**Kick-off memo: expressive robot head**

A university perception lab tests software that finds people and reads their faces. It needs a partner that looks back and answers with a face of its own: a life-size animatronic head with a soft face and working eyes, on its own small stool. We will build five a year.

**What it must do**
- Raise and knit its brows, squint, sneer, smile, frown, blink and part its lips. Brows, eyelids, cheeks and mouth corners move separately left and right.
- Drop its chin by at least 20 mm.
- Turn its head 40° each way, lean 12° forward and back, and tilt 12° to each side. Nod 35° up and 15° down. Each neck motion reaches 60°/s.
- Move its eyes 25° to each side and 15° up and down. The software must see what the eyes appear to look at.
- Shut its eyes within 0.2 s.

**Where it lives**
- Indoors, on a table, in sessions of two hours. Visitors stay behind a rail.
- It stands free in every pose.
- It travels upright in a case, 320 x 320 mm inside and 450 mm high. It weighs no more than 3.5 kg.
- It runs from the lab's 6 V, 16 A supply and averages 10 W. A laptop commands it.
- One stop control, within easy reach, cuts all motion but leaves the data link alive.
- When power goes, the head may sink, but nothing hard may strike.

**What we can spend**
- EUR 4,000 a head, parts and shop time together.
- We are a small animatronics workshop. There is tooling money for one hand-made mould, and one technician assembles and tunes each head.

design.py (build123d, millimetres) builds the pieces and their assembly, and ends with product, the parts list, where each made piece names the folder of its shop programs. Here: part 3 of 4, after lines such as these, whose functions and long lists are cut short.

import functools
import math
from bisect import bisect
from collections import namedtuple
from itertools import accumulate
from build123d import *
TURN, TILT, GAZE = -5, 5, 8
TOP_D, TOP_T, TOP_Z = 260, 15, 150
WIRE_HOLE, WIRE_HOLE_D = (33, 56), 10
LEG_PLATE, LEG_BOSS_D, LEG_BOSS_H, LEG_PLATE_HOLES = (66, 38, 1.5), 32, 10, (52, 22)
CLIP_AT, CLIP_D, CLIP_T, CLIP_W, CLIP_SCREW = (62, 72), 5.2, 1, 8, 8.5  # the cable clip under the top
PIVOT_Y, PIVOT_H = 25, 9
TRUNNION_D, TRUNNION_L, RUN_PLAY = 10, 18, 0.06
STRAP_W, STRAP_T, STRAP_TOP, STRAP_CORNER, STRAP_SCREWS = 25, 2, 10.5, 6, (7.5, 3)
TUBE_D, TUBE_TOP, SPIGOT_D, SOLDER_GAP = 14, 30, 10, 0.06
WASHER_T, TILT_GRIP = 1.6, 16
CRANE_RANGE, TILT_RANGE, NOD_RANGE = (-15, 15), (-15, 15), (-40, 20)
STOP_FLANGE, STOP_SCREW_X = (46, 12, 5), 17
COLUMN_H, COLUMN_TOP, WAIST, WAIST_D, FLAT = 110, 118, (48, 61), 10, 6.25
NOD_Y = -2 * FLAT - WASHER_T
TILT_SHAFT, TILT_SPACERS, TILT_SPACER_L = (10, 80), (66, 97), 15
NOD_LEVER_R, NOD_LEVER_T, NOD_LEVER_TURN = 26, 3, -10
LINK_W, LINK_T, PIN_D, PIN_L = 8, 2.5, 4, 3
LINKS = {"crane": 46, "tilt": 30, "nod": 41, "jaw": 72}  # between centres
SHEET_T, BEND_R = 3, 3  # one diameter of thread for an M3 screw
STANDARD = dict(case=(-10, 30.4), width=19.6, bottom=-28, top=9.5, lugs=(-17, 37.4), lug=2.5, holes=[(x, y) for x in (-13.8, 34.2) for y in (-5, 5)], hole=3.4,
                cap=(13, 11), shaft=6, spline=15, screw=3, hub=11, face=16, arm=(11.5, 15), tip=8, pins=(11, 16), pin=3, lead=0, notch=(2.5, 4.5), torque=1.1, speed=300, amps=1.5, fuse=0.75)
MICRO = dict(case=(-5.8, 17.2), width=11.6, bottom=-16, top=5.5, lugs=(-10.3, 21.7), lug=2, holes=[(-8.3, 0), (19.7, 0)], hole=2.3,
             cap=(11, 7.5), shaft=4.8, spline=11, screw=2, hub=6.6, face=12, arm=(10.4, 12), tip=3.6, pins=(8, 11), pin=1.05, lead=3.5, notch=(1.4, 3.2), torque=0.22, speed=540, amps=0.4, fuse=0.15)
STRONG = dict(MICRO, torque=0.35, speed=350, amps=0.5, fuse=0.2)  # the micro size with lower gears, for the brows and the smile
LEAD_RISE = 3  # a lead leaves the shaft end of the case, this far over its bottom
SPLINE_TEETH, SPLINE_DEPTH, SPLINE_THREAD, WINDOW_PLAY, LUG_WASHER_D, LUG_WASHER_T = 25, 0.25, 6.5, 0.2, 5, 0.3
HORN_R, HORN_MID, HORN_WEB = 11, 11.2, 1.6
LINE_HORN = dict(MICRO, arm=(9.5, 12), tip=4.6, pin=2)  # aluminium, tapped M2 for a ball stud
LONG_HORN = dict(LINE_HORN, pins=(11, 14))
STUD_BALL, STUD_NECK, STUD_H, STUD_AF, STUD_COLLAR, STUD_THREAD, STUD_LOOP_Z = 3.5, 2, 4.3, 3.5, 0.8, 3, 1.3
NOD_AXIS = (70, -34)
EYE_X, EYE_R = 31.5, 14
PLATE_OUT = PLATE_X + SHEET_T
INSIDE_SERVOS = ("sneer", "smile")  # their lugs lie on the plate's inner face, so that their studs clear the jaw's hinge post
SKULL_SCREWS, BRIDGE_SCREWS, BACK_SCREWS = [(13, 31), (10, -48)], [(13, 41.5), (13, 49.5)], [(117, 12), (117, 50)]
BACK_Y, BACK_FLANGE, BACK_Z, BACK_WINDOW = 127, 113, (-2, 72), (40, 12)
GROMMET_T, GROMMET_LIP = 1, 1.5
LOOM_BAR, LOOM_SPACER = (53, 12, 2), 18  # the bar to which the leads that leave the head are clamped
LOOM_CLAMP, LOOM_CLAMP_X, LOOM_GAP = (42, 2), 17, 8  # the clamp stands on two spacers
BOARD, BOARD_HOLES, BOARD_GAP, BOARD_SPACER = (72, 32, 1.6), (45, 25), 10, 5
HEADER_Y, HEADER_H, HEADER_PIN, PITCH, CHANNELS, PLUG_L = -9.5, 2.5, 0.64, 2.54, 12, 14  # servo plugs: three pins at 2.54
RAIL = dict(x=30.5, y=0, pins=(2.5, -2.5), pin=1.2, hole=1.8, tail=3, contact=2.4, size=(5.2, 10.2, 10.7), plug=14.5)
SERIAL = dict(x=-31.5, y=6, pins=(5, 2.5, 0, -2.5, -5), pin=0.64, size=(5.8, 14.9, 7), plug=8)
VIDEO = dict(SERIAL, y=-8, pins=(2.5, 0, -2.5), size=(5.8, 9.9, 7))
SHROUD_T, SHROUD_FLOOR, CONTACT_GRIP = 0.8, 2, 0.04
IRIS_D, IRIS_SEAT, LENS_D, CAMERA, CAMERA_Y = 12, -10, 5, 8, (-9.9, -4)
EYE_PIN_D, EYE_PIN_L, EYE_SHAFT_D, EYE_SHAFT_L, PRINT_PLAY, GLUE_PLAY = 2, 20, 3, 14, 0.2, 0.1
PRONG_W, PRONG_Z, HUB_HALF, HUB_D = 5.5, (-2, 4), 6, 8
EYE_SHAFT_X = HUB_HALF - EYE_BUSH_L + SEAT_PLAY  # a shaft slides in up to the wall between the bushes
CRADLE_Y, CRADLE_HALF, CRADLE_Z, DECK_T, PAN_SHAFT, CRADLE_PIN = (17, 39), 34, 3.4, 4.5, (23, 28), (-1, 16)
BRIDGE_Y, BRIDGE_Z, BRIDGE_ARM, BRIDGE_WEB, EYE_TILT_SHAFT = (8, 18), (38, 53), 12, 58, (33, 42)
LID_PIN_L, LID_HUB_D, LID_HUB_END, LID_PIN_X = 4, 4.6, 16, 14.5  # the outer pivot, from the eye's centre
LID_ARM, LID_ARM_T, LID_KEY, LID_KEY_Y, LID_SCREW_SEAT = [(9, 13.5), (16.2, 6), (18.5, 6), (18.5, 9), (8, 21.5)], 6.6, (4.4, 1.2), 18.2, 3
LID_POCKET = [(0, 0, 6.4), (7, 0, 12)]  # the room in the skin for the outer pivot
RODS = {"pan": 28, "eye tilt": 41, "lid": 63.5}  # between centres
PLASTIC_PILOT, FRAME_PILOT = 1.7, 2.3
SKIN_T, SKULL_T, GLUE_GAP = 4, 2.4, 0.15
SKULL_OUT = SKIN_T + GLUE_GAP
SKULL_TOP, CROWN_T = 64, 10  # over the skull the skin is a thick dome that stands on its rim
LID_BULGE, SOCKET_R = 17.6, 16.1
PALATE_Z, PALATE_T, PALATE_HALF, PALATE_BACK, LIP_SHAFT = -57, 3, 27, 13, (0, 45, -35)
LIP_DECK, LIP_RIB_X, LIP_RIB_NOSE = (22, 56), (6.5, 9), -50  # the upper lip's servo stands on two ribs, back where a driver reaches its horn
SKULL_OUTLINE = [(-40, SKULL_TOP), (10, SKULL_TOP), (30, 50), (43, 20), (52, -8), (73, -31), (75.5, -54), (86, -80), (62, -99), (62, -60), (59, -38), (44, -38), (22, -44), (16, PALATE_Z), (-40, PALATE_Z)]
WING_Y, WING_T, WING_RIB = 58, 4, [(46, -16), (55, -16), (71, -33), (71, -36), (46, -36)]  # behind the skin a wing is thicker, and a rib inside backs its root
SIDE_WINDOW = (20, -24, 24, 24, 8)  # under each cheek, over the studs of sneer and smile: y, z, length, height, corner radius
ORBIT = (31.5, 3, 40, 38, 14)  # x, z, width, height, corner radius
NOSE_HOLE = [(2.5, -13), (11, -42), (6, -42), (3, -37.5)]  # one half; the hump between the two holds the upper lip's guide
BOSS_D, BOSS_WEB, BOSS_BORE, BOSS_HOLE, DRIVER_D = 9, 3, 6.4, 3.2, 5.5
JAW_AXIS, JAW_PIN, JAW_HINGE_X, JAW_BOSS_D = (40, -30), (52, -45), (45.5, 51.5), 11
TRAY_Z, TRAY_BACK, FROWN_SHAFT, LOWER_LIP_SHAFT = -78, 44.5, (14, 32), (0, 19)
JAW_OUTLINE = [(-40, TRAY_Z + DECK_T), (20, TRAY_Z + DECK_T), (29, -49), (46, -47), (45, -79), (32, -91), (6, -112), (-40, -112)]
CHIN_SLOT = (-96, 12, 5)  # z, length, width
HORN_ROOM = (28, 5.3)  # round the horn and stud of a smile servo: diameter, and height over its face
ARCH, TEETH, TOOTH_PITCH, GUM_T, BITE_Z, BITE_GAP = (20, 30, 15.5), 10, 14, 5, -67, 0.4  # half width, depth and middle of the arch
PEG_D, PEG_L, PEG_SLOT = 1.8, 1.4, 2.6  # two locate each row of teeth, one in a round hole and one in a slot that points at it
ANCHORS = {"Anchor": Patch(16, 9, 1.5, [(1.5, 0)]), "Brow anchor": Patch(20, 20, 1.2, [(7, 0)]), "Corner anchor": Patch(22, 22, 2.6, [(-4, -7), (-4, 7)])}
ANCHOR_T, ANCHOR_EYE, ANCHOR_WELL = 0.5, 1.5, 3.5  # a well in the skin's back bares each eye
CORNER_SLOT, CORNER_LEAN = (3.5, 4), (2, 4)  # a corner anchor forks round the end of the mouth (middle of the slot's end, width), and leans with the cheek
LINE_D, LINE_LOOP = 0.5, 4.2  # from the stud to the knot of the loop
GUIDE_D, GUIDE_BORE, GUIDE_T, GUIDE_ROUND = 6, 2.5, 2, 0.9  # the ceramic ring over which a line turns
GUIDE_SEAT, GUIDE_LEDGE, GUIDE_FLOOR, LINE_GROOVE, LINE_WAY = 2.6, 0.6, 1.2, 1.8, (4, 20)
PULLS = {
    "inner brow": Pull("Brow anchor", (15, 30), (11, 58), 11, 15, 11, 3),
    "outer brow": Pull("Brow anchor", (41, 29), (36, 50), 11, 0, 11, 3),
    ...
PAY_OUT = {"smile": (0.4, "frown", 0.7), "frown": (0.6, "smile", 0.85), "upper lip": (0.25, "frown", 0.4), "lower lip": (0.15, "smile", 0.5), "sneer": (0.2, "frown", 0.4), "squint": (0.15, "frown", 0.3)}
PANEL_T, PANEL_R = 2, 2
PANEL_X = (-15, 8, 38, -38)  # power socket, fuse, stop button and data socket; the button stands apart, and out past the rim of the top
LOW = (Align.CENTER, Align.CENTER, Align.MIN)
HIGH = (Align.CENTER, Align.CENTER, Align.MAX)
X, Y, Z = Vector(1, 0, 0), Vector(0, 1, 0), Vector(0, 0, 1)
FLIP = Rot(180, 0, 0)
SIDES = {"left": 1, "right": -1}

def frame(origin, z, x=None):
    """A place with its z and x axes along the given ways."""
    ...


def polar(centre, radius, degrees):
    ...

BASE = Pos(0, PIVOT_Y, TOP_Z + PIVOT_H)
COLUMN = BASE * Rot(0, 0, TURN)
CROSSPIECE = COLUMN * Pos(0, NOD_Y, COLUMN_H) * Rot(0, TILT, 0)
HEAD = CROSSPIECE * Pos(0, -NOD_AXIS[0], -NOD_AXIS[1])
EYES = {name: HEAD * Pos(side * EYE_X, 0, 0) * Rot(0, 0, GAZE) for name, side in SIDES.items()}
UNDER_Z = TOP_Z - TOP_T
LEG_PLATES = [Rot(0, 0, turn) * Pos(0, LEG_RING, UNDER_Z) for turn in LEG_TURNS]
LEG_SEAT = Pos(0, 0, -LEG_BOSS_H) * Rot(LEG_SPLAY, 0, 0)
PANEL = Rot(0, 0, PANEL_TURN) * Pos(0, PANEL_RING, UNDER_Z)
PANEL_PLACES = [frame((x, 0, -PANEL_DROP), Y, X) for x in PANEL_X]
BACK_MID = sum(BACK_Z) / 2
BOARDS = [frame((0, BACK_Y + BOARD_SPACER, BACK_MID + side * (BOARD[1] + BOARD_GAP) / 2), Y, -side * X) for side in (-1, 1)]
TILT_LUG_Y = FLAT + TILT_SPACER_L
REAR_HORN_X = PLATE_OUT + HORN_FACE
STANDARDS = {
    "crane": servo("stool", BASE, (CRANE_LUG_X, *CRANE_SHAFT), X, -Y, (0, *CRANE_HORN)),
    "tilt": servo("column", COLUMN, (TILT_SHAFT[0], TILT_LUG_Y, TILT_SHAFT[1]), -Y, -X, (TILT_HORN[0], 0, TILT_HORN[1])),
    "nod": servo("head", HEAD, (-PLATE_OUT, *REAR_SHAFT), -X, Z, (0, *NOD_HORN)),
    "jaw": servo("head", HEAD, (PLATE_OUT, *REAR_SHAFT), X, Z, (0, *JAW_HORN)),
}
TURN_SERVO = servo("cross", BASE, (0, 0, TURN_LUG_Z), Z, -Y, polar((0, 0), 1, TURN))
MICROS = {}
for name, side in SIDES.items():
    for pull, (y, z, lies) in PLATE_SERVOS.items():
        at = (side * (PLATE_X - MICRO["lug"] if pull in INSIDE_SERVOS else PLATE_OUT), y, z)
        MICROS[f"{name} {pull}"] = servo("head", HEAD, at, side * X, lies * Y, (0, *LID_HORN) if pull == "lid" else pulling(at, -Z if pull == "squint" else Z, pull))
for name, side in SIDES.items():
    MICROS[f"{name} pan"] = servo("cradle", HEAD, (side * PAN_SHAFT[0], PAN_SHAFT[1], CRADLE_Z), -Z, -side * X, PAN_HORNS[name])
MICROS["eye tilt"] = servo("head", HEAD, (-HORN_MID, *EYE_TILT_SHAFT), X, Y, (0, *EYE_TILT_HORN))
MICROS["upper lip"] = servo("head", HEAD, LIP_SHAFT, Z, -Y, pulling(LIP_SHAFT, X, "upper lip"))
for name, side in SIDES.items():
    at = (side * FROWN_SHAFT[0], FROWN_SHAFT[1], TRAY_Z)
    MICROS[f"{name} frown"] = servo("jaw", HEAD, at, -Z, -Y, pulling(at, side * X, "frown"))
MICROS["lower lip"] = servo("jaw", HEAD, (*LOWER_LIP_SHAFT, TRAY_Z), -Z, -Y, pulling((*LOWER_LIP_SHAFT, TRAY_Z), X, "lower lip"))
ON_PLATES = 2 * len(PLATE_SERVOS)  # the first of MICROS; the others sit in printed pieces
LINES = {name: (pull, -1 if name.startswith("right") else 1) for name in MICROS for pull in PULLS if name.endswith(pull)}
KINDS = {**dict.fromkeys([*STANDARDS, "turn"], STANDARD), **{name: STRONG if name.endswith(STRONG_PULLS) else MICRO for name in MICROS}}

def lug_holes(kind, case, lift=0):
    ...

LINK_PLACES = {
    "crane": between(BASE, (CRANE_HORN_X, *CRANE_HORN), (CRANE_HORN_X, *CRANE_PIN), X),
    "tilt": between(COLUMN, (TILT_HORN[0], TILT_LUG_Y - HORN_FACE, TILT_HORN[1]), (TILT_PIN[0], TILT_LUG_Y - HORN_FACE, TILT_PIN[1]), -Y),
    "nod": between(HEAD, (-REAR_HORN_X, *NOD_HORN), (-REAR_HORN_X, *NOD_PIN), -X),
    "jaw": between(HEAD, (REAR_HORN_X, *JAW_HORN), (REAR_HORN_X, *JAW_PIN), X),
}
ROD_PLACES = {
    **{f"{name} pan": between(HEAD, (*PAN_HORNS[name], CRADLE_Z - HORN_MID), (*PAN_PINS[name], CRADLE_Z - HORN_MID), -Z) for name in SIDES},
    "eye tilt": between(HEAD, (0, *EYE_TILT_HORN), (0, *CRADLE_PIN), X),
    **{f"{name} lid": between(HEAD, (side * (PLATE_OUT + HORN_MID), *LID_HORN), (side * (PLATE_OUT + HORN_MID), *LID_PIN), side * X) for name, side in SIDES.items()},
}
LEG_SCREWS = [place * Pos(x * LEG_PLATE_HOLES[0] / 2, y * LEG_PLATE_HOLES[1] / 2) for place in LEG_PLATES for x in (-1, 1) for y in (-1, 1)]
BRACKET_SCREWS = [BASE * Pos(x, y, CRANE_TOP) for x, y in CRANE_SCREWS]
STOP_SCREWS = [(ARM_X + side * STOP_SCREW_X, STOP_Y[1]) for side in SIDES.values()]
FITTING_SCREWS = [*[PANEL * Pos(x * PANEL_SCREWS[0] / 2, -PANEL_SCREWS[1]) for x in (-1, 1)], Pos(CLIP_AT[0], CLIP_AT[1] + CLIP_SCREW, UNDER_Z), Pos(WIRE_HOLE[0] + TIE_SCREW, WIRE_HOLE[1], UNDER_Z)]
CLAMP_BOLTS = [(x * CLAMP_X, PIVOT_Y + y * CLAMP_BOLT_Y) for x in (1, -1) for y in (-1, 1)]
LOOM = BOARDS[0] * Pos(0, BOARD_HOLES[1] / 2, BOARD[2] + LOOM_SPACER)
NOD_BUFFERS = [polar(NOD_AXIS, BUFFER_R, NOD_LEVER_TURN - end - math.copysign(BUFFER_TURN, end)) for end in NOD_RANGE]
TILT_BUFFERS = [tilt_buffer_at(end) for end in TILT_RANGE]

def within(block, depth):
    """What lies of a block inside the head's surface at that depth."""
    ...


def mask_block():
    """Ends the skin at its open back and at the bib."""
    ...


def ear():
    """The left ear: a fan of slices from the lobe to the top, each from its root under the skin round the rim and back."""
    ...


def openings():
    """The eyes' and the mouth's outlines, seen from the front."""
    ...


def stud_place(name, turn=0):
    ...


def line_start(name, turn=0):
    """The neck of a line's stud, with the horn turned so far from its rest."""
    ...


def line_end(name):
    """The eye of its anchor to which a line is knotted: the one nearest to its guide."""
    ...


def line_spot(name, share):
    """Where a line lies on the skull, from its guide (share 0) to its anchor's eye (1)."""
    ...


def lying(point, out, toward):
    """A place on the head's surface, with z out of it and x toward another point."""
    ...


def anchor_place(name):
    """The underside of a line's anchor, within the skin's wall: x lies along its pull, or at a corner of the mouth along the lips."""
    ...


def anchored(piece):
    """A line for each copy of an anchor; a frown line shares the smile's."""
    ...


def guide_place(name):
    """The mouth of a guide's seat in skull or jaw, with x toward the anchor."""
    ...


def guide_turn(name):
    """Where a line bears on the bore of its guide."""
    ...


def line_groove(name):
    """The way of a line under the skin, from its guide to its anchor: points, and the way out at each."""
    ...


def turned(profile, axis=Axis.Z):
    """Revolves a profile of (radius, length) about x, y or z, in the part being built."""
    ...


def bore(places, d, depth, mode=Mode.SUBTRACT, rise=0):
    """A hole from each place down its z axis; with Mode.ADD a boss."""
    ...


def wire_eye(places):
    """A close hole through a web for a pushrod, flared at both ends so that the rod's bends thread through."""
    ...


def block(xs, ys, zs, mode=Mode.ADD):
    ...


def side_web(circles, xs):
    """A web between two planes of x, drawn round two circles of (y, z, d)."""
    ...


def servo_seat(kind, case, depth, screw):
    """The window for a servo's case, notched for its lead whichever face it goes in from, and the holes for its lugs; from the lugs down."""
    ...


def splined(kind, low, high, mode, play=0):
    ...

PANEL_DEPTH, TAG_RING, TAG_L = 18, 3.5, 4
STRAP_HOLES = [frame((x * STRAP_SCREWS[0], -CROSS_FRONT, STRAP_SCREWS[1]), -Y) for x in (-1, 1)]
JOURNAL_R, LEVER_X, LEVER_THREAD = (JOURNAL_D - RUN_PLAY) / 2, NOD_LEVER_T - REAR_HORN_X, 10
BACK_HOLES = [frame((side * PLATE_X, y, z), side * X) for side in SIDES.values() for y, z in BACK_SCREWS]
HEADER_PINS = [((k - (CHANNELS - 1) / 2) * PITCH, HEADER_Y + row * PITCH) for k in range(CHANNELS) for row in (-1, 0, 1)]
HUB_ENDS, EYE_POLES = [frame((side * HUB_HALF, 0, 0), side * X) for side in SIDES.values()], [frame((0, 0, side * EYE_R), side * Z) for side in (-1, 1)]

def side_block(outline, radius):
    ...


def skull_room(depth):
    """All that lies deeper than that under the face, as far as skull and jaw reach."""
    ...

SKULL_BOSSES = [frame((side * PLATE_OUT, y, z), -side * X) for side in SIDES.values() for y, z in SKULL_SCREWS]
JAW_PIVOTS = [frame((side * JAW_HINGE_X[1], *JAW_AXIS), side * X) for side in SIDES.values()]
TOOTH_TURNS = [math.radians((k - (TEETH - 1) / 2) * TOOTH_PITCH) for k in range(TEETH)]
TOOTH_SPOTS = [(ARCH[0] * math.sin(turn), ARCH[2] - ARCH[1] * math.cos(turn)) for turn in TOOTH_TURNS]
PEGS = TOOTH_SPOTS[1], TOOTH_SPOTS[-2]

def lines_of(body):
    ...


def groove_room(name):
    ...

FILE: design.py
def line_ways(names, grooves):
    """For each line a boss behind the bone, the sunk seat of its guide, a free way to its horn, and the groove in which it runs under the skin."""
    places = [guide_place(name) for name in names]
    bore([place * Pos(0, 0, -SKULL_T / 2) for place in places], BOSS_D, GUIDE_SEAT + GUIDE_FLOOR - SKULL_T / 2, Mode.ADD)
    bore(places, GUIDE_D + GLUE_PLAY, GUIDE_SEAT, rise=2)
    bore(places, GUIDE_D - 2 * GUIDE_LEDGE, GUIDE_SEAT + GUIDE_FLOOR + 1)
    bore([frame(guide_turn(name), guide_turn(name) - line_start(name)) for name in names], *LINE_WAY)
    add(grooves, mode=Mode.SUBTRACT)


def make_guide():
    with BuildPart() as guide:
        Cylinder(GUIDE_D / 2, GUIDE_T, align=LOW)
        Hole(GUIDE_BORE / 2)
        fillet(guide.edges().filter_by(GeomType.CIRCLE).sort_by(SortBy.RADIUS)[:2], GUIDE_ROUND)
    return guide.part

def make_skull():
    """The front of a skull, open behind, with a wing at each side; the palate carries the upper teeth and lip servo."""
    blank = side_block(SKULL_OUTLINE, 4)
    outer, inner, clip = within(blank, SKULL_OUT), skull_room(SKULL_OUT + SKULL_T), skull_room(SKULL_OUT + SKULL_T / 2)
    wings = within(blank, SKULL_OUT + SKULL_T - WING_T).split(Plane.XZ.offset(-WING_Y), keep=Keep.BOTTOM)
    grooves, deck = [groove_room(name) for name in lines_of("head")], (LIP_SHAFT[2] - DECK_T, LIP_SHAFT[2])
    with BuildPart() as fittings:
        block((-PALATE_HALF, PALATE_HALF), (-40, PALATE_BACK), (PALATE_Z, PALATE_Z + PALATE_T))
        bore([Pos(*spot, PALATE_Z) for spot in PEGS], PEG_D, PEG_L, Mode.ADD)
        with BuildSketch(Plane.YZ.offset(LIP_RIB_X[0]), Plane.YZ.offset(-LIP_RIB_X[1])):
            Polygon((-40, PALATE_Z), (PALATE_BACK, PALATE_Z), (LIP_DECK[1], deck[0]), (LIP_DECK[1], deck[1]), (LIP_DECK[0], deck[1]), (-10, LIP_RIB_NOSE), (-40, LIP_RIB_NOSE), align=None)
        extrude(amount=LIP_RIB_X[1] - LIP_RIB_X[0], dir=X)
        block((-LIP_RIB_X[1], LIP_RIB_X[1]), LIP_DECK, deck)
        servo_seat(MICRO, MICROS["upper lip"]["case"], DECK_T, PLASTIC_PILOT)
        bore(SKULL_BOSSES, BOSS_D, 40, Mode.ADD)
        bore([place * Pos(0, 0, PRINT_PLAY) * Rot(180, 0, 0) for place in JAW_PIVOTS], JAW_BOSS_D, 20, Mode.ADD)
        for side in SIDES.values():
            with BuildSketch(Plane.YZ.offset(side * (JAW_HINGE_X[1] + 1))):
                Polygon(*WING_RIB, align=None)
            extrude(amount=20, dir=side * X)
        add(clip, mode=Mode.INTERSECT)
    with BuildPart() as skull:
        add(outer)
        add(wings)
        add(inner, mode=Mode.SUBTRACT)
        with BuildSketch(Plane.XZ.offset(-12)):
            with Locations((ORBIT[0], ORBIT[1]), (-ORBIT[0], ORBIT[1])):
                RectangleRounded(*ORBIT[2:])
        with BuildSketch(Plane.XZ.offset(-12)) as nose:
            Polygon(*NOSE_HOLE[::-1], *[(-x, z) for x, z in NOSE_HOLE], align=None)
            fillet(nose.vertices(), 1.5)
        extrude(amount=50, mode=Mode.SUBTRACT)
        with BuildSketch(Plane.YZ):
            with Locations(SIDE_WINDOW[:2]):
                RectangleRounded(*SIDE_WINDOW[2:])
        extrude(amount=100, both=True, mode=Mode.SUBTRACT)
        add(fittings.part)
        bore(SKULL_BOSSES, BOSS_HOLE, BOSS_WEB)
        bore([place * Pos(0, 0, -BOSS_WEB) for place in SKULL_BOSSES], BOSS_BORE, 40)
        bore([place * Pos(0, 0, PIN_L) for place in JAW_PIVOTS], PIN_D + PRINT_PLAY, PIN_L)
        bore([place * Pos(0, 0, PIN_L - PRINT_PLAY) * Rot(180, 0, 0) for place in JAW_PIVOTS], BOSS_BORE + PRINT_PLAY, 20)
        line_ways(lines_of("head"), grooves)
    return skull.part


JAW_INSERTS = [*JAW_PIVOTS, frame((REAR_HORN_X, *JAW_PIN), X)]


def make_jaw():
    """The lower jaw, open below; its tray carries the lower teeth and three servos, whose front screws are driven through the floor of the chin."""
    outer, inner, clip = within(side_block(JAW_OUTLINE, 4), SKULL_OUT), skull_room(SKULL_OUT + SKULL_T), skull_room(SKULL_OUT + SKULL_T / 2)
    grooves = [groove_room(name) for name in lines_of("jaw")]
    with BuildPart() as fittings:
        block((-60, 60), (-40, TRAY_BACK), (TRAY_Z, TRAY_Z + DECK_T))
        bore([Pos(*spot, TRAY_Z + DECK_T + PEG_L) for spot in PEGS], PEG_D, PEG_L, Mode.ADD)
        for side in SIDES.values():
            side_web([(*JAW_AXIS, JAW_BOSS_D), (JAW_AXIS[0] - 2, -58, JAW_BOSS_D + 2)], [side * x for x in JAW_HINGE_X])
        side_web([(JAW_AXIS[0], JAW_PIN[1] - 1, LINK_W + 2), (*JAW_PIN, LINK_W + 1)], (REAR_HORN_X - 5, REAR_HORN_X))
        add(clip, mode=Mode.INTERSECT)
        for name in lines_of("jaw"):
            servo_seat(MICRO, MICROS[name]["case"], DECK_T, PLASTIC_PILOT)
        bore(JAW_INSERTS, 4, 6)
        bore([MICROS[f"{name} smile"]["horn"] * Pos(0, 0, MICRO["face"]) for name in SIDES], HORN_ROOM[0], DECK_T, rise=HORN_ROOM[1])
    with BuildPart() as jaw:
        add(outer)
        add(inner, mode=Mode.SUBTRACT)
        with BuildSketch(Plane.XZ):
            with Locations((0, CHIN_SLOT[0])):
                SlotOverall(*CHIN_SLOT[1:], rotation=90)
        extrude(amount=40, mode=Mode.SUBTRACT)
        add(fittings.part)
        bore([lug_holes(MICRO, MICROS[name]["case"], MICRO["top"])[1] * FLIP for name in lines_of("jaw")], DRIVER_D, 30)
        line_ways(lines_of("jaw"), grooves)
    return jaw.part


def tooth_row(height):
    """Teeth on an arch of gum, standing on z = 0."""
    half, depth, middle = ARCH
    with BuildPart() as row:
        with BuildSketch():
            with Locations((0, middle)):
                Ellipse(half + GUM_T / 2, depth + GUM_T / 2)
                Ellipse(half - GUM_T / 2, depth - GUM_T / 2, mode=Mode.SUBTRACT)
            with Locations((0, TOOTH_SPOTS[-1][1] + GUM_T - 1)):
                Rectangle(4 * half, 2 * depth, align=(Align.CENTER, Align.MIN), mode=Mode.SUBTRACT)
        extrude(amount=height / 3)
        for turn, spot in zip(TOOTH_TURNS, TOOTH_SPOTS):
            along = Vector(half * math.cos(turn), depth * math.sin(turn), 0)
            with BuildPart(frame((*spot, 0), Z, along)) as tooth:
                Box(along.length * math.radians(TOOTH_PITCH) - 0.7, GUM_T - 1, height, align=LOW)
                fillet(tooth.edges().sort_by(Axis.Z)[4:], 1.2)
        bore([Pos(PEGS[0]) * FLIP], PEG_D + PRINT_PLAY, PEG_L + PRINT_PLAY)
        with BuildSketch():
            with Locations(PEGS[1]):
                SlotOverall(PEG_SLOT, PEG_D + PRINT_PLAY)
        extrude(amount=PEG_L + PRINT_PLAY, mode=Mode.SUBTRACT)
    return row.part


def make_upper_teeth():
    return tooth_row(PALATE_Z - BITE_Z)


def make_lower_teeth():
    return tooth_row(BITE_Z - BITE_GAP - TRAY_Z - DECK_T)


@functools.cache
def patch(piece):
    """An anchor of mesh. The fork of a corner anchor also keeps a tear from starting at the end of the mouth."""
    width, length, _, eyes = ANCHORS[piece]
    with BuildPart() as anchor:
        with BuildSketch():
            if width > length:
                SlotOverall(width, length, rotation=90)
            else:
                Circle(width / 2)
            with Locations(*eyes):
                Circle(ANCHOR_EYE / 2, mode=Mode.SUBTRACT)
            if piece == "Corner anchor":
                with Locations((CORNER_SLOT[0] + length / 2, 0)):
                    SlotCenterToCenter(length, CORNER_SLOT[1], mode=Mode.SUBTRACT)
        extrude(amount=ANCHOR_T)
    return anchor.part


def make_anchor():
    return patch("Anchor")


def make_brow_anchor():
    return patch("Brow anchor")


def make_corner_anchor():
    return patch("Corner anchor")


def cast_anchors():
    """All anchors as they lie in the skin."""
    return [anchor_place(name) * patch(piece) for piece in ANCHORS for name in anchored(piece)]


@functools.cache
def face_form():
    """The head as one solid with its ears: the room in the mould's cavity."""
    left = ear()
    return within(mask_block(), 0).fuse(left, left.mirror(Plane.YZ))


@functools.cache
def skin_cuts():
    """What the mould's core forms besides the skin's back: the sockets, the eyes and mouth, and the wells, whose pegs hold the anchors by their eyes."""
    holes, eyes = openings(), [line_end(name) for name in LINES]
    with BuildPart() as cuts:
        with Locations((EYE_X, 0, 0), (-EYE_X, 0, 0)):
            Sphere(SOCKET_R, rotation=(0, 0, 90))
        for side in SIDES.values():
            side_web(LID_POCKET, [side * (EYE_X + x) for x in (EYE_R / 2, LID_PIN_X + LID_PIN_L + 0.6)])
        bore(eyes, ANCHOR_WELL, SKIN_T, Mode.ADD)
        bore(eyes, ANCHOR_EYE, 1, Mode.ADD, rise=ANCHOR_T)
        extrude(holes, 50, dir=-Y)
    return cuts.part


def skin_room(mask):
    """The room behind the skin; it steps in over the skull's rim."""
    crown = mask.split(Plane.XY.offset(SKULL_TOP + GLUE_GAP), keep=Keep.TOP)
    return within(mask, SKIN_T) - (crown - within(crown, CROWN_T))


def make_skin():
    form, room, cuts, anchors = face_form(), skin_room(mask_block()), skin_cuts(), cast_anchors()
    with BuildPart() as skin:
        add(form)
        add(room, mode=Mode.SUBTRACT)
        add(cuts, mode=Mode.SUBTRACT)
        add(anchors, mode=Mode.SUBTRACT)
    return skin.part


# ======== Servos and standard parts
def servo_case(kind):
    with BuildPart() as case:
        across = (-kind["width"] / 2, kind["width"] / 2)
        block(kind["case"], across, (kind["bottom"], kind["top"]))
        fillet(case.edges().filter_by(Axis.Z), 1)
        block(kind["lugs"], [0.9 * y for y in across], (0, kind["lug"]))
        bore([Pos(0, 0, kind["cap"][1])], kind["cap"][0], kind["cap"][1], Mode.ADD)
        bore([Pos(kind["cap"][0] * 0.6, 0, kind["cap"][1] - 0.5)], kind["cap"][0] / 2, kind["top"], Mode.ADD)
        bore([Pos(0, 0, kind["cap"][1])], kind["shaft"], kind["cap"][1] - 1)
        bore(lug_holes(kind, Pos(), kind["lug"]), kind["hole"], kind["lug"])
    return case.part


def servo_spline(kind):
    """The output shaft, tapped for the horn's screw."""
    with BuildPart() as spline:
        bore([Pos(0, 0, kind["cap"][1])], kind["shaft"] - RUN_PLAY, kind["cap"][1] - 1.1, Mode.ADD)
        splined(kind, kind["cap"][1] - 0.5, kind["spline"], Mode.ADD)
        bore([Pos(0, 0, kind["spline"])], kind["screw"], SPLINE_THREAD)
    return spline.part


def servo_horn(kind):
    low, high = kind["arm"]
    with BuildPart() as horn:
        bore([Pos(0, 0, high)], kind["hub"], high - kind["cap"][1] - 0.2, Mode.ADD)
        bore([Pos(0, 0, kind["face"])], kind["shaft"] + 1.5, 2, Mode.ADD)
        with BuildSketch(Plane.XY.offset(low)):
            Polygon((0, -kind["hub"] * 0.4), (kind["pins"][1], -kind["tip"] / 2), (kind["pins"][1], kind["tip"] / 2), (0, kind["hub"] * 0.4), align=None)
            with Locations((kind["pins"][1], 0)):
                Circle(kind["tip"] / 2)
            with Locations(*[(x, 0) for x in kind["pins"]]):
                Circle(kind["pin"] / 2, mode=Mode.SUBTRACT)
        extrude(amount=high - low)
        splined(kind, 0, kind["spline"], Mode.SUBTRACT)
        bore([Pos(0, 0, kind["face"])], kind["screw"] + 0.2, kind["face"])
    return horn.part


def make_standard_servo():
    return servo_case(STANDARD)


def make_standard_horn():
    return servo_horn(STANDARD)


def make_micro_servo():
    return servo_case(MICRO)


def make_micro_horn():
    plain = servo_horn(MICRO)
    with BuildPart() as horn:
        add(plain)
        wire_eye([Pos(HORN_R, 0, MICRO["face"])])
    return horn.part


def make_line_horn():
    return servo_horn(LINE_HORN)


def make_long_horn():
    return servo_horn(LONG_HORN)


def make_line_stud():
    """A ball stud: the loop at a line's end snaps over its ball, and lies round its neck."""
    with BuildPart() as stud:
        with Locations((0, 0, STUD_H - STUD_BALL / 3)):
            Sphere(STUD_BALL / 2)
        split(bisect_by=Plane.XY.offset(STUD_H), keep=Keep.BOTTOM)
        bore([Pos(0, 0, STUD_H / 2)], STUD_NECK, STUD_H / 2 + STUD_THREAD, Mode.ADD)
        with BuildSketch():
            RegularPolygon(STUD_AF / 2, 6, major_radius=False)
        extrude(amount=STUD_COLLAR)
    return stud.part


def make_standard_spline():
    return servo_spline(STANDARD)


def make_micro_spline():
    return servo_spline(MICRO)


def make_insert():
    with BuildPart() as insert:
        Cylinder(2, 4, align=HIGH)
        Hole(1.5)
    return insert.part


def screw(d, length, head_d, head_h, key=0, dome=0.2, point=0.12, shoulder=None):
    """A screw with its shank toward -z. key: a hexagon socket, else a cross recess; shoulder: its diameter and length."""
    shank = [(d / 2, -shoulder[1]), (shoulder[0] / 2, -shoulder[1]), (shoulder[0] / 2, 0)] if shoulder else [(d / 2, 0)]
    with BuildPart() as piece:
        turned([(0, -length), (max(d / 2 - point * d, 0.1 * d), -length), (d / 2, point * d - length), *shank, (head_d / 2, 0), (head_d / 2, head_h * (1 - dome)), (head_d / 2 - head_h * dome * 1.1, head_h), (0, head_h)])
        with BuildSketch(Plane.XY.offset(head_h)):
            if key:
                RegularPolygon(key / 2, 6, major_radius=False)
            else:
                Rectangle(head_d * 0.55, d * 0.22)
                Rectangle(d * 0.22, head_d * 0.55)
        extrude(amount=-head_h * 0.55, mode=Mode.SUBTRACT)
    return piece.part


def dowel(d, length):
    with BuildPart() as pin:
        Cylinder(d / 2, length, align=LOW)
        chamfer(pin.edges().filter_by(GeomType.CIRCLE), d / 10)
    return pin.part


def make_link_screw():
    return screw(3, PIN_L + 4, 6, 2.5, key=2, shoulder=(PIN_D - RUN_PLAY, PIN_L))


def make_tilt_screw():
    return screw(5, TILT_GRIP + 9.5, 10, 4.5, key=3, dome=0.1, shoulder=(6 - RUN_PLAY, TILT_GRIP))


# ======== Where the small parts go, by what they hold
PLATE_MICROS, SEATED_MICROS = list(MICROS)[:ON_PLATES], list(MICROS)[ON_PLATES:]
LEGS = [place * LEG_SEAT for place in LEG_PLATES]
LEVER_PLACE = CROSSPIECE * Pos(LEVER_X, 0, 0)
LEVER_FACE = LEVER_PLACE * frame((-NOD_LEVER_T, 0, 0), -X)
TILT_HEAD_Y = NOD_Y + FLAT + TILT_GRIP
TILT_BOLTS = [COLUMN * frame((0, FLAT, z), Y) for z in TILT_SPACERS]
TURN_LUGS = [BASE * place * FLIP for place in lug_holes(STANDARD, TURN_SERVO["case"])]
LIDS = {name: HEAD * Pos(side * EYE_X, 0, 0) for name, side in SIDES.items()}
LID_BRACKETS = [place * Rot(0, 90 - 90 * side, 0) for place, side in zip(LIDS.values(), SIDES.values())]
BUFFER_FEET = [HEAD * frame((-PLATE_OUT, *spot), -X) for spot in NOD_BUFFERS]
TILT_BUFFER_FEET = [COLUMN * frame((x, TILT_LUG_Y, z), -Y) for x, z in TILT_BUFFERS]


def lugs(kind, seat, below=False):
    """Where the heads of a servo's screws bear: on its lugs, or below them."""
    return [seat["link"] * place * (FLIP if below else Pos(0, 0, kind["lug"])) for place in lug_holes(kind, seat["case"])]


def pair(places, side):
    """The first half of the places is the left one."""
    return places[:len(places) // 2] if side > 0 else places[len(places) // 2:]


SMALL = {
    "Wood screw": {
        "top": [place * Pos(0, 0, -t) * FLIP for places, t in ((LEG_SCREWS, LEG_PLATE[2]), (BRACKET_SCREWS, SHEET_T), (FITTING_SCREWS, PANEL_T)) for place in places],
        "stop": [BASE * Pos(*spot, STOP_FLANGE[2] - PIVOT_H) for spot in STOP_SCREWS],
    },
    "Lug washer": {"turn": TURN_LUGS},
    "Line stud": {name: [HEAD * stud_place(name)] for name in LINES},
    "Screw M3": {
        "strap": [BASE * place * Pos(0, 0, STRAP_T) for place in STRAP_HOLES],
        "buffers": [place * Pos(0, 0, -SHEET_T) * FLIP for place in BUFFER_FEET],
        **{name: lugs(STANDARD, seat) for name, seat in STANDARDS.items()},
        **{f"{name} back": [HEAD * place * Pos(0, 0, SHEET_T) for place in pair(BACK_HOLES, side)] for name, side in SIDES.items()},
        **{f"{name} skull": [HEAD * place * Pos(0, 0, -BOSS_WEB) * FLIP for place in pair(SKULL_BOSSES, side)] for name, side in SIDES.items()},
        "tilt buffers": [place * Pos(0, 0, -SHEET_T) * FLIP for place in TILT_BUFFER_FEET],
    },
    "Screw M2": {
        "turn": [place * Pos(0, 0, LUG_WASHER_T) for place in TURN_LUGS],  # loose in the lugs, so that the servo finds the spindle's axis before they are tightened
        **{name: lugs(MICRO, MICROS[name], name.endswith(INSIDE_SERVOS)) for name in PLATE_MICROS},
        **{f"{name} spline": [HEAD * seat["horn"] * Pos(0, 0, MICRO["face"])] for name, seat in MICROS.items()},
    },
    "Horn screw": {f"{name} spline": [seat["link"] * seat["horn"] * Pos(0, 0, STANDARD["face"])] for name, seat in STANDARDS.items()},
    "Lug screw": {
        **{name: lugs(MICRO, MICROS[name]) for name in SEATED_MICROS},
        **{f"{name} bracket": [place * frame((PRONG_W / 2 + LID_SCREW_SEAT, LID_KEY_Y, 0), X)] for name, place in zip(SIDES, LID_BRACKETS)},
    },
    "Bridge screw": {name: [HEAD * frame((side * PLATE_OUT, y, z), side * X) for y, z in BRIDGE_SCREWS] for name, side in SIDES.items()},
    "Link screw": {
        **{f"{name} horn": [place * Pos(0, 0, PIN_L)] for name, place in LINK_PLACES.items()},
        **{f"{name} lever": [place * Pos(LINKS[name], 0, 0) * (FLIP if name in ("crane", "tilt") else Pos(0, 0, PIN_L))] for name, place in LINK_PLACES.items()},
        **{f"{name} hinge": [HEAD * place * Pos(0, 0, PIN_L)] for name, place in zip(SIDES, JAW_PIVOTS)},
    },
    "Standard servo": {name: [seat["link"] * seat["case"]] for name, seat in {**STANDARDS, "turn": TURN_SERVO}.items()},
    "Standard spline": {name: [seat["link"] * seat["horn"]] for name, seat in {**STANDARDS, "turn": TURN_SERVO}.items()},
    "Standard horn": {name: [seat["link"] * seat["horn"]] for name, seat in STANDARDS.items()},
    **{f"{size} {part}": {name: [HEAD * seat[place]] for name, seat in MICROS.items() if KINDS[name] is kind}
       for size, kind in (("Micro", MICRO), ("Strong", STRONG)) for part, place in (("servo", "case"), ("spline", "horn"))},
    "Micro horn": {name: [HEAD * seat["horn"]] for name, seat in MICROS.items() if name not in LINES},
    "Line horn": {name: [HEAD * MICROS[name]["horn"]] for name, (pull, _) in LINES.items() if PULLS[pull].radius <= HORN_R},
    "Long horn": {name: [HEAD * MICROS[name]["horn"]] for name, (pull, _) in LINES.items() if PULLS[pull].radius > HORN_R},
    **{piece: {name: [HEAD * anchor_place(name)] for name in anchored(piece)} for piece in ANCHORS},
}
PLUGS = [place * Pos(x, y, BOARD[2] + HEADER_H) for place in BOARDS for x, y in HEADER_PINS[1::3]]


def sockets(kind, lift=0):
    """The place of a socket on each board, or of the plug in it."""
    return [HEAD * place * Pos(kind["x"], kind["y"], BOARD[2] + lift) for place in BOARDS]


def spots(piece):
    return [place for places in SMALL[piece].values() for place in places]


def of(piece, *keys):
    """The copies of a small part that serve these keys."""
    owners = [key for key, places in SMALL[piece].items() for _ in places]
    return [f"{piece}-{k}" for k, key in enumerate(owners, 1) if key in keys]


def copies(piece, count):
    return [f"{piece}-{k + 1}" for k in range(count)]


def one(*pieces):
    return [f"{piece}-1" for piece in pieces]


def both(*pieces):
    return [copy for piece in pieces for copy in copies(piece, 2)]


ANCHOR_COPIES = [copy for piece in ANCHORS for copy in of(piece, *LINES)]
BOARD_COPIES = one("Servo board", "Upper servo board")  # one layout, with the fuses that each board's servos need


def at(link, point=(0, 0, 0)):
    return [round(v, 3) for v in (link * Pos(*point)).position]


def way(link, direction):
    return [round(v, 5) for v in (link * Pos(*direction)).position - link.position]


# ======== Cables
MICRO_CORE, STANDARD_CORE, POWER_D, DATA_D, CAMERA_D = 0.85, 1.2, 2.2, 2.6, 0.9
RED, ORANGE, BLACK_WIRE, WHITE = "#c8301c plastic", "#e8762c plastic", "black rubber", "white plastic"
LANE_X, LANE_Y, LANE_RISE, PLUG_LOOP = 2, (92, 112), 8, 5  # the leads pass between the nod and jaw servos
# The way of each lead through the head (for a left one), and the height of its lane; the first point moves with the servo.
LEAD_WAYS = {
    "inner brow": ([(15, 87, 46), (6, 87, 41)], 35),
    "outer brow": ([(15, 87, 29), (7, 87, 31)], 32),
    "lid": ([(14, 79, 13)], 20),
    "squint": ([(14, 79, 0)], 17),
    "sneer": ([(14, 16, -34), (14, 16.5, -39.5), (14, 22, -41.5), (14.5, 43, -41.5), (15, 54, -32), (9, 62, -12)], 14),
    "smile": ([(17, 16, -49), (19, 16.5, -43.5), (19.5, 22, -41.5), (19.5, 44, -41.5), (18, 57, -33), (7, 65, -16)], 11),
    "pan": ([(32, 34, 16.5), (24, 40, 18), (8, 58, 26)], 26),
    "frown": ([(14, 45, -62), (12, 56, -46), (8, 59.5, -30), (4.5, 68, -14)], 8),
}
SINGLE_WAYS = {
    "eye tilt": [(-24, 22, 40), (-21, 27, 31.5), (-8, 58, 29), (-LANE_X, LANE_Y[0], 29), (-LANE_X, LANE_Y[1], 29 + LANE_RISE)],
    "upper lip": [(3, 57, -48), (2, 59.5, -34), (1, 64, -8), (0, LANE_Y[0], 12.5), (0, LANE_Y[1], 12.5 + LANE_RISE)],
    "lower lip": [(-3, 33, -63), (-3, 54, -56), (-2, 59.5, -36), (0, 66, -13), (0, LANE_Y[0], 9.5), (0, LANE_Y[1], 9.5 + LANE_RISE)],
    "jaw": [(8, 109, -11), (9, 117, -2), (12, 117, 24)],
    "nod": [(-8, 109, -11), (-9, 117, -2), (-12, 117, 24)],
}
# The channels of the lower board from the robot's right to its left, then those of the upper board from its left to its right.
CHANNEL_OF = ["nod", "right squint", "right sneer", "turn", "right smile", "crane", "right frown", "lower lip", "left frown", "left smile", "left sneer", "left squint",
              "jaw", "left lid", "left pan", "left outer brow", "left inner brow", "tilt", "upper lip", "right inner brow", "right outer brow", "eye tilt", "right pan", "right lid"]
CAMERA_WAY = [(27.6, 0, 1), (26, 9, 1), (21, 14, 5), (17, 17, 13), (13, 21.5, 20.5), (9, 34, 21)], [(6, 58, 23), (LANE_X, LANE_Y[0], 23), (LANE_X, LANE_Y[1], 23 + LANE_RISE), (10, 118, 34), (17, 124, BACK_MID), (17, 132, BACK_MID), (18, 146, BACK_MID)]  # on the cradle, and on the head
SAG_Z = 89  # under the crane servo
# Each lead that leaves the head: its place across the loom bar, and its arch from the service loop down to the stool.
LOOM_WAYS = {
    "upper red": (-12.4, [(22, 101, 209), (33, 96, 190), (38, 94, 172), (47, 95, 160), (66, 100, 154), (84, 106, 149)]),
    "upper black": (-10, [(20, 98, 206), (33, 86, 186), (38, 68, 170)]),
    "turn": (-5.6, [(18, 92, 207), (27, 82, 186), (31, 67, 168)]),
    "crane": (-1.7, [(17, 87, 207), (24, 76, 187), (27, 62, 168)]),
    "tilt": (2.2, []),
    "lower black": (6.6, [(18, 79, 209), (28, 68, 187), (32, 56, 168)]),
    "lower red": (9, [(21, 77, 210), (35, 69, 189), (37, 57, 168)]),
    "serial": (11.7, [(14, 75, 206), (14, 64, 176), (11, 59, 150)]),
}
# The loom hangs down behind the neck and rises again, with slack for all four neck axes at their ends: x, y, z, twist.
SERVICE_LOOP = [(4, 101, 268, 0), (-7, 116, 242, 0), (-17, 128, 214, 0), (-22, 128, 195, 0), (-23, 117, 185, 0), (-22, 104, 194, -15), (-14, 96, 213, -55), (4, 91, 221, -90)]
# The leads of the two lowest servos: under the stool, and their place in the wire hole.
BASE_WAYS = {"turn": ([(4, 43, 101), (15, 47, SAG_Z + 5), (27, 52, 106)], 2.3), "crane": ([(-52, 58, 109), (-44, 54, SAG_Z + 2), (8, 48, SAG_Z - 3), (27, 54, 112)], 3.8)}


def on(body, *points, side=1):
    """Points of a cable: in the head's frame if that body is part of the head, else in the stool's."""
    return [(body, Vector(at(Pos() if body in ("stool", "cross", "column") else HEAD, (side * x, y, z)))) for x, y, z in points]


def cable(d, finish, start, stops, end):
    """start and end are each a body and a place, which the cable leaves along z."""
    points = [(start[0], start[1].position), *stops, (end[0], end[1].position)]
    ways = [(b - a).normalized() + (c - b).normalized() for (_, a), (_, b), (_, c) in zip(points, points[1:], points[2:])]
    ways = [Vector(way(start[1], Z)), *ways, Vector(way(end[1], -Z))]
    return {"d": d, "finish": finish, "through": [[body, at(Pos(point)), at(Pos(heading.normalized()))] for (body, point), heading in zip(points, ways)]}


def ribbon(d, start, stops, end):
    """A servo's lead: ground, supply and pulse side by side, flat along the header at its plug and along the bottom of its case."""
    across, cores = Vector(way(end[1], X)), {BLACK_WIRE: -1, RED: 0, ORANGE: 1}
    rows, flat = [], Vector(way(start[1], X))
    for body, point, heading in cable(d, RED, start, stops, end)["through"][::-1]:
        across = (across - Vector(heading) * across.dot(Vector(heading))).normalized() if len(rows) <= len(stops) else flat * math.copysign(1, across.dot(flat))
        rows.insert(0, [[body, at(Pos(point), across * d * k), heading] for k in cores.values()])
    return [{"d": d, "finish": finish, "through": list(through)} for finish, through in zip(cores, zip(*rows))]


def outlet(name):
    """Where a lead leaves its servo."""
    seat, kind = {**STANDARDS, **MICROS, "turn": TURN_SERVO}[name], KINDS[name]
    return seat["body"], seat["link"] * seat["case"] * frame((kind["case"][0], kind["lead"], kind["bottom"] + LEAD_RISE), -X, Y)


def hole_way(k, count=8):
    """The k-th place in the stool's wire hole, from above to below."""
    x, y = polar(WIRE_HOLE, 3, 360 * k / count)
    return on("stool", (x, y, TOP_Z + 3), (x, y, UNDER_Z - 3))


def loom_way(name):
    """From between the pads of the loom clamp round the service loop and over the arch."""
    across, arch = LOOM_WAYS[name]
    bar = on("head", *[at(LOOM, (across, along * LOOM_BAR[1] / 2, LOOM_BAR[2] + LOOM_GAP / 2)) for along in (-1.5, 0, 1.5)])
    first, *loop = [(*polar((x, y), across, twist), z) for x, y, z, twist in SERVICE_LOOP]
    return bar + [("head", Vector(first))] + on("stool", *loop, *arch)


def servo_leads():
    leads = []
    for name, plug in zip(CHANNEL_OF, PLUGS):
        top = plug * Pos(0, 0, PLUG_L)
        x, y, z = top.position
        loop = math.copysign(PLUG_LOOP, z - BACK_MID)
        window = [(x, BACK_Y - SHEET_T - 2 * GROMMET_T, z - 2 * loop), (x, BACK_Y + BOARD_SPACER, z - 2 * loop)]
        stops = on("head", *window, *[(x, y + PLUG_LOOP * math.sin(turn), z - loop * (1 + math.cos(turn))) for turn in (k * math.pi / 4 for k in range(4))])
        if name in SINGLE_WAYS:
            stops = on(SEATS[name]["body"], SINGLE_WAYS[name][0]) + on("head", *SINGLE_WAYS[name][1:]) + stops
        elif name in MICROS:
            side, pull = name.split(" ", 1)
            points, lane = LEAD_WAYS[pull]
            lanes = [(LANE_X, LANE_Y[0], lane), (LANE_X, LANE_Y[1], lane + LANE_RISE)]
            stops = on(MICROS[name]["body"], points[0], side=SIDES[side]) + on("head", *points[1:], *lanes, side=SIDES[side]) + stops
        elif name == "tilt":
            stops = on("column", (30, 75, 237), (18, 87, 233), (2, 100, 227)) + loom_way(name)[4::-1] + on("head", (x, y + 9, BACK_MID - 8), (x, y + 7, z - 5))
        else:
            under, hole = BASE_WAYS[name]
            stops = on("stool", *under) + hole_way(hole)[::-1] + loom_way(name)[::-1] + on("head", (x, y + 5, z - 5))
        leads += ribbon(MICRO_CORE if name in MICROS else STANDARD_CORE, outlet(name), stops, ("head", HEAD * top))
    return leads

def pull_lines():
    """Each nylon line is knotted to its anchor's eye, and runs along its groove and over its guide to the stud on its horn.

    Before the skin goes on, its free end is tied to length on a jig, in a fixed loop that passes the guide and snaps over the stud's ball.
    The horn pays out for that, and the channel's trim takes up the last millimetre with the skin in place. The knots are left off
    """
    lines = []
    for name in LINES:
        body, start, turn, eye = MICROS[name]["body"], line_start(name), guide_turn(name), line_end(name)
        lip, toward = at(guide_place(name), (GUIDE_BORE / 2 + GUIDE_ROUND / 2, 0, GUIDE_T - GUIDE_SEAT + LINE_D / 2)), (turn - start).normalized()
        rim = at(guide_place(name), (GUIDE_D / 2, 0, GUIDE_T - GUIDE_SEAT + LINE_D / 2))
        well = line_spot(name, 1 - ANCHOR_WELL / 2 / (eye.position - turn).length)
        groove = [point - out * LINE_D for point, out in [*line_groove(name)[1:-1], well] if (point - turn).length > GUIDE_D * 0.6]
        neck, knot = lying(start, Vector(way(stud_place(name), Z)), turn), frame(start + toward * LINE_LOOP, -toward)
        loop = [at(neck, polar((0, 0), (STUD_NECK + LINE_D) / 2 + 0.05, degrees)) for degrees in range(70, 291, 55)]
        stops = on(f"{name} horn", *loop, knot.position) + on(body, turn - toward * 2, turn, lip, rim, *groove)
        lines.append(cable(LINE_D, WHITE, (f"{name} horn", HEAD * knot), stops, (body, HEAD * eye * FLIP)))
    return lines


def tag(part, k, tags=2):
    """The tip of a solder tag of the part in that panel hole."""
    return "stool", PANEL * PANEL_PLACES[part] * Pos(*polar((0, 0), TAG_RING, 360 * k / tags), -PANEL_DEPTH - TAG_L) * FLIP


def near(end, aside=0):
    """The curve on which a wire rises from its sag to a tag."""
    return [(end[0], Vector(at(end[1], (aside * down / 20, 0, out))) - down * Z) for out, down in ((16, 22), (10, 11), (6.5, 2.7))]


def contact(board, kind, k):
    """Where a wire leaves the plug on one of a board's sockets."""
    return "head", sockets(kind, SHROUD_FLOOR + kind["plug"])[board] * Pos(0, kind["pins"][k])


def clip_way(aside):
    return [(CLIP_AT[0] + along * CLIP_W, CLIP_AT[1] + aside, UNDER_Z - CLIP_T - CLIP_D / 2 - sag) for along, sag in ((2, 1.5), (0.7, 0), (-0.7, 0), (-2, 2.5))]


# The wires from the boards to the socket panel: board, pole, way behind the head, place in the wire hole, way under the stool.
# Black to both boards and red to the lower one go down the wire hole; red to the upper one trails over the edge of the top.
RAIL_WAYS = {
    "lower red": (0, 0, [(28, 160, 20), (19, 162, 24), (11, 158, 18)], 7, [(20, 52, SAG_Z + 4), (-30, 48, SAG_Z)]),
    "lower black": (0, 1, [(27, 162, 16), (19, 166, 21), (10, 162, 18)], 6, [(18, 52, SAG_Z), (-50, 24, SAG_Z - 2)]),
    "upper black": (1, 1, [(-28, 161, 52), (-17, 166, 32), (-11, 159, 16)], 0, [(24, 50, SAG_Z - 3), (-48, 20, SAG_Z - 4)]),
    "upper red": (1, 0, [(-30, 159, 48), (-21, 163, 31), (-13.5, 158, 16)], None, [(96, 103, 136), (92, 84, 128), *clip_way(1.3), (30, 71, 118), (0, 54, SAG_Z + 2), (-30, 52, SAG_Z)]),
}
SERIAL_WAY = [(12, 52, 110), (20, 16, 68), (35, 0, 62), (57, 0, 69), (87, 0, 92), (106, 4, 81), (110, 30, 88), (98, 62, 120), *clip_way(-1.1), (30, 68, 115), (-10, 58, SAG_Z - 4)]


def harness():
    poles, data, wires = (tag(2, 0), tag(0, 1)), tag(3, 1, len(SERIAL["pins"])), []
    for part in (0, 1):
        half = (PANEL_X[part + 1] - PANEL_X[part]) / 2 - TAG_RING
        bow = [polar((half, 0), half, turn) for turn in (135, 90, 45)]
        wires.append(cable(POWER_D, RED, tag(part, 0), [("stool", Vector(at(tag(part, 0)[1], (x, 0, z)))) for x, z in bow], tag(part + 1, 1)))
    for name, (board, pole, behind, hole, under) in RAIL_WAYS.items():
        stops = on("head", *behind) + loom_way(name) + ([] if hole is None else hole_way(hole)) + on("stool", *under) + near(poles[pole], 4 * board)
        wires.append(cable(POWER_D, (RED, BLACK_WIRE)[pole], contact(board, RAIL, pole), stops, poles[pole]))
    wires += [
        cable(DATA_D, WHITE, contact(1, SERIAL, 3), on("head", (29, 157, 52), (20, 160, 33), (13, 157, 16)) + loom_way("serial") + on("stool", *SERIAL_WAY) + near(data), data),
        cable(DATA_D, WHITE, contact(1, SERIAL, 1), on("head", (24, 163, 58), (0, 172, 37), (-26, 162, 14)), contact(0, SERIAL, 2)),
    ]
    for board, (name, side) in zip((1, 0), SIDES.items()):
        back = EYES[name] * frame((-side * (CAMERA / 2 - 0.5), CAMERA_Y[1], 1), Y)
        stops = on("cradle", *CAMERA_WAY[0], side=side) + on("head", *CAMERA_WAY[1], (25, 152, BACK_MID + 7 * side), side=side)
        wires.append(cable(CAMERA_D, BLACK_WIRE, (f"{name} eye", back), stops, contact(board, VIDEO, 1)))
    return wires


# ======== Motion
# Each axis: the body it is on, the body it moves, its place (z is the axis), its range from the pose,
# and the least and the greatest reduction of its linkage over that range.
AXES = {
    "crane": ("stool", "cross", BASE * frame((0, 0, 0), X), list(CRANE_RANGE), (2.06, 2.37)),
    "turn": ("cross", "column", COLUMN * Pos(0, 0, TUBE_TOP), [-45 - TURN, 45 - TURN], (1, 1)),
    "tilt": ("column", "crosspiece", COLUMN * frame((0, 0, COLUMN_H), Y), [end - TILT for end in TILT_RANGE], (1.81, 2)),
    "nod": ("crosspiece", "head", HEAD * frame((0, *NOD_AXIS), X), list(NOD_RANGE), (1.5, 2.6)),
    "jaw": ("head", "jaw", HEAD * frame((0, *JAW_AXIS), X), [0, 15], (1.75, 2.03)),
    "eye tilt": ("head", "cradle", HEAD * frame((0, 0, 0), X), [-20, 20], (1.11, 1.73)),
    **{f"{name} pan": ("cradle", f"{name} eye", EYES[name], [-30 - GAZE, 30 - GAZE], (0.72, 0.79)) for name in SIDES},
    **{f"{name} lid": ("head", f"{name} lid", LIDS[name] * frame((0, 0, 0), X), [-10, 44], (1.64, 2.29)) for name in SIDES},
}
SEATS = {**STANDARDS, **MICROS}
COUPLERS = {**LINK_PLACES, **ROD_PLACES}
COUPLER_COPIES = {
    "crane": "Crane link-1", "nod": "Nod link-1", "tilt": "Tilt link-1", "jaw": "Jaw link-1",
    "eye tilt": "Eye tilt rod-1", "left pan": "Pan rod-1", "right pan": "Pan rod-2", "left lid": "Lid rod-1", "right lid": "Lid rod-2",
}


def unit(name):
    """The case and the output of a servo."""
    return [copy for size in ("Standard", "Micro", "Strong") for part in ("servo", "spline") for copy in of(f"{size} {part}", name)]


def horn(name):
    """A servo's horn, the stud for its line if it has one, and the screw that holds the horn on the spline."""
    return [copy for piece in ("Standard horn", "Micro horn", "Line horn", "Long horn", "Line stud") for copy in of(piece, name)] + of("Horn screw", f"{name} spline") + of("Screw M2", f"{name} spline")


def lug_screws(name):
    return of("Screw M3", name) + of("Screw M2", name) + of("Lug screw", name)


def hinge(name, on, moves, place, **more):
    return {"name": name, "type": "hinge", "on": on, "moves": moves, "at": at(place), "axis": way(place, Z), **more}


def lever_pin(name):
    """The pin that closes a linkage, on the body that doesn't carry its servo."""
    lever = next(body for body in AXES[name][:2] if body != SEATS[name]["body"])
    length = LINKS.get(name) or RODS[name.removeprefix("left ").removeprefix("right ")]
    return {"between": [f"{name} link", lever], "at": at(COUPLERS[name], X * length), "axis": way(COUPLERS[name], Z)}


def drive(name, least=1, greatest=1):
    """A servo is rated at the share of its stall torque that its fuse holds for long."""
    kind = KINDS[name]
    return {"joint": name, "by": unit(name), "rated": round(kind["fuse"] / kind["amps"] * kind["torque"] * least, 3), "peak": round(kind["torque"] * least, 3), "speed": round(kind["speed"] / greatest)}


def horn_turn(name, length):
    """The degrees by which a horn swings back to draw in that length of its line, or forward to pay it out."""
    turns, guide = [int(math.copysign(turn, way(MICROS[name]["horn"], Y)[1] * length)) for turn in range(90)], guide_turn(name)
    runs = [(line_start(name, turn) - guide).length for turn in turns]
    return next(turn for turn, run in zip(turns, runs) if abs(run - runs[0]) >= abs(length))


def stroke(name):
    pull = PULLS[LINES[name][0]]
    return sorted(horn_turn(name, length) for length in (pull.draw, -pull.give))


def expression(*pulls, jaw=0):
    """The jaw and all horns for a face in which these lines are drawn as far as the others can yield."""
    drawn = {name: pull.draw * (name in pulls) for name, pull in PULLS.items()}
    for name, (for_jaw, opponent, share) in PAY_OUT.items():
        drawn[opponent] = min(drawn[opponent], (PULLS[name].give - for_jaw * jaw) / share)
    paid = {name: for_jaw * jaw + share * drawn[opponent] for name, (for_jaw, opponent, share) in PAY_OUT.items()}
    return {"jaw": jaw, **{name: horn_turn(name, drawn[pull] - paid.get(pull, 0)) for name, (pull, _) in LINES.items()}}


def guides(body):
    return [f"Guide-{k}" for k, name in enumerate(LINES, 1) if name in lines_of(body)]


def fixed_on(body):
    return [copy for name, seat in SEATS.items() if seat["body"] == body for copy in [unit(name)[0], *lug_screws(name)]]


# ======== Order of assembly
def put(names, link=Pos(), direction=Z, travel=30):
    return {"put": names, "from": way(link, direction), "travel": travel}


def fit_servo(name):
    """A servo goes into its window bottom first, or top first from inside a plate, and is screwed down; it is set to its rest before its horn goes on."""
    case, kind = SEATS[name]["link"] * SEATS[name]["case"], KINDS[name]
    lift, side = way(case, Z * (0.2 - kind["bottom"])), -Z if name.endswith(INSIDE_SERVOS) else Z
    seat = {"put": unit(name), "path": [lift, way(HEAD, 50 * Y)]} if SEATS[name]["body"] == "jaw" else put(unit(name), case, side, 4 - kind["bottom"])
    return [seat, put(lug_screws(name), case, side, 8), *[put([copy], case, Z, 8) for copy in horn(name)]]


def fit_guides(body):
    return [put([copy], HEAD * guide_place(name), Z, 8) for copy, name in zip(guides(body), lines_of(body))]


def group(name, *steps):
    return {"group": name, "steps": list(steps)}


def laid(names, how):
    return {"put": names, "in_place": how}


def stool_steps():
    from_below = copies("T-nut", len(CLAMP_BOLTS)), copies("Leg plate", len(LEGS)), one("Socket panel", "Crane bracket", "Cable clip", "Stop tie"), of("Wood screw", "top")
    steps = [
        {"put": one("Stool top")},
        *[put(names, direction=-Z) for names in from_below],
        put(one("Power socket", "Fuse holder", "Stop button", "Data socket"), PANEL, Y),
        put(copies("Panel nut", len(PANEL_PLACES)), PANEL, -Y, PANEL_DEPTH + TAG_L),
        *fit_servo("crane"),
    ]
    for k, leg in enumerate(LEGS, 1):
        steps += [group(f"leg {k}", {"put": [f"Leg-{k}"]}, put([f"Hanger bolt-{k}"], leg, Z, 40), put([f"Ferrule-{k}"], leg, -Z), put([f"Glide-{k}"], leg, -Z)), put([f"@leg {k}"], leg, -Z)]
    return steps + [put(one("Loop post")), put(one("Post screw"), travel=50)]


def neck_steps():
    return [
        group(
            "pivot",
            {"put": one("Cross")},
            put(one("Neck tube")),
            put(one("Crane arm"), direction=Y),
            put(one("Spindle"), direction=-Z, travel=70),
            put(one("Servo strap"), direction=-Y, travel=70),
            put(of("Screw M3", "strap"), direction=-Y),
            put(unit("turn"), direction=-Z),
            put(of("Lug washer", "turn"), direction=-Z),
            put(of("Screw M2", "turn"), direction=-Z),
            put(["Pivot sleeve-1"], direction=X),
            put(["Pivot sleeve-2"], direction=-X),
            put(one("Crane link"), direction=-X),
            put(of("Link screw", "crane lever"), direction=-X),
            put(one("Crane buffer"), direction=Y),
        ),
        put(["@pivot", *one("Crane stop")], travel=70),  # the fork is held round the buffer, and goes down into the slot with it
        put(of("Wood screw", "stop")),
        put(both("Pipe strap")),
        put(copies("Strap bolt", len(CLAMP_BOLTS))),
        put(of("Link screw", "crane horn"), direction=X, travel=12),
        laid(one("Short loop"), "tied"),
        put(one("Turn washer")),
        put(one("Column")),
        put(one("Hook pin"), COLUMN, X),
        group("tilt drive", {"put": one("Tilt bracket")}, put(of("Screw M3", "tilt buffers"), COLUMN, Y), put(both("Tilt buffer post"), COLUMN, -Y), put(both("Tilt buffer"), COLUMN, -Y),
              *fit_servo("tilt"), put(one("Tilt link"), COLUMN, -Y), put(of("Link screw", "tilt horn"), COLUMN, -Y)),
        *[put(names, COLUMN, Y) for names in (both("Tilt spacer"), ["@tilt drive"], both("Spacer screw"))],
    ]


def eye_steps():
    steps = [
        {"put": one("Eye bridge")},
        *fit_servo("eye tilt"),
        group("cradle", {"put": one("Eye cradle")}, *[put([bush], HEAD * end, Z, 8) for bush, end in zip(both("Eye bush"), HUB_ENDS)], *fit_servo("left pan"), *fit_servo("right pan")),
        put(["@cradle"], HEAD, -Z, 40),
    ]
    for k, (name, side) in enumerate(SIDES.items(), 1):
        steps += [
            {"put": [f"Eye shaft-{k}"], "path": [way(HEAD, side * X * (BRIDGE_ARM - EYE_SHAFT_X + 1)), way(HEAD, -30 * Y)]},
            put([f"Pinch screw-{k}"], HEAD, -Y),
            group(f"{name} eye", {"put": [f"Eyeball-{k}"]}, put([f"Camera-{k}"], EYES[name], -Y), put([f"Iris-{k}"], EYES[name], -Y), put([f"{name.title()} lid-1"], HEAD, Z - Y / 2)),
            {"put": [f"@{name} eye"], "path": [way(HEAD, side * X * (EYE_SHAFT_X + EYE_SHAFT_L - BRIDGE_ARM)), way(HEAD, -30 * Y)]},
            put([f"Eye pin-{k}"], HEAD, -Z),
            group(f"{name} bracket", {"put": [f"Lid bracket-{k}"]}, put([f"Lid pin-{k}"], HEAD, side * X, 8)),
            *[put(names, HEAD, side * X) for names in ([f"@{name} bracket"], lug_screws(f"{name} bracket"))],
        ]
    # A pushrod is hooked into its lever and its horn before that horn goes on the spline; here it follows the horn
    return steps + [laid(both("Pan rod") + one("Eye tilt rod"), "threaded")]


def two_poles(piece, board):
    return copies(piece, 2 * board)[-2:]
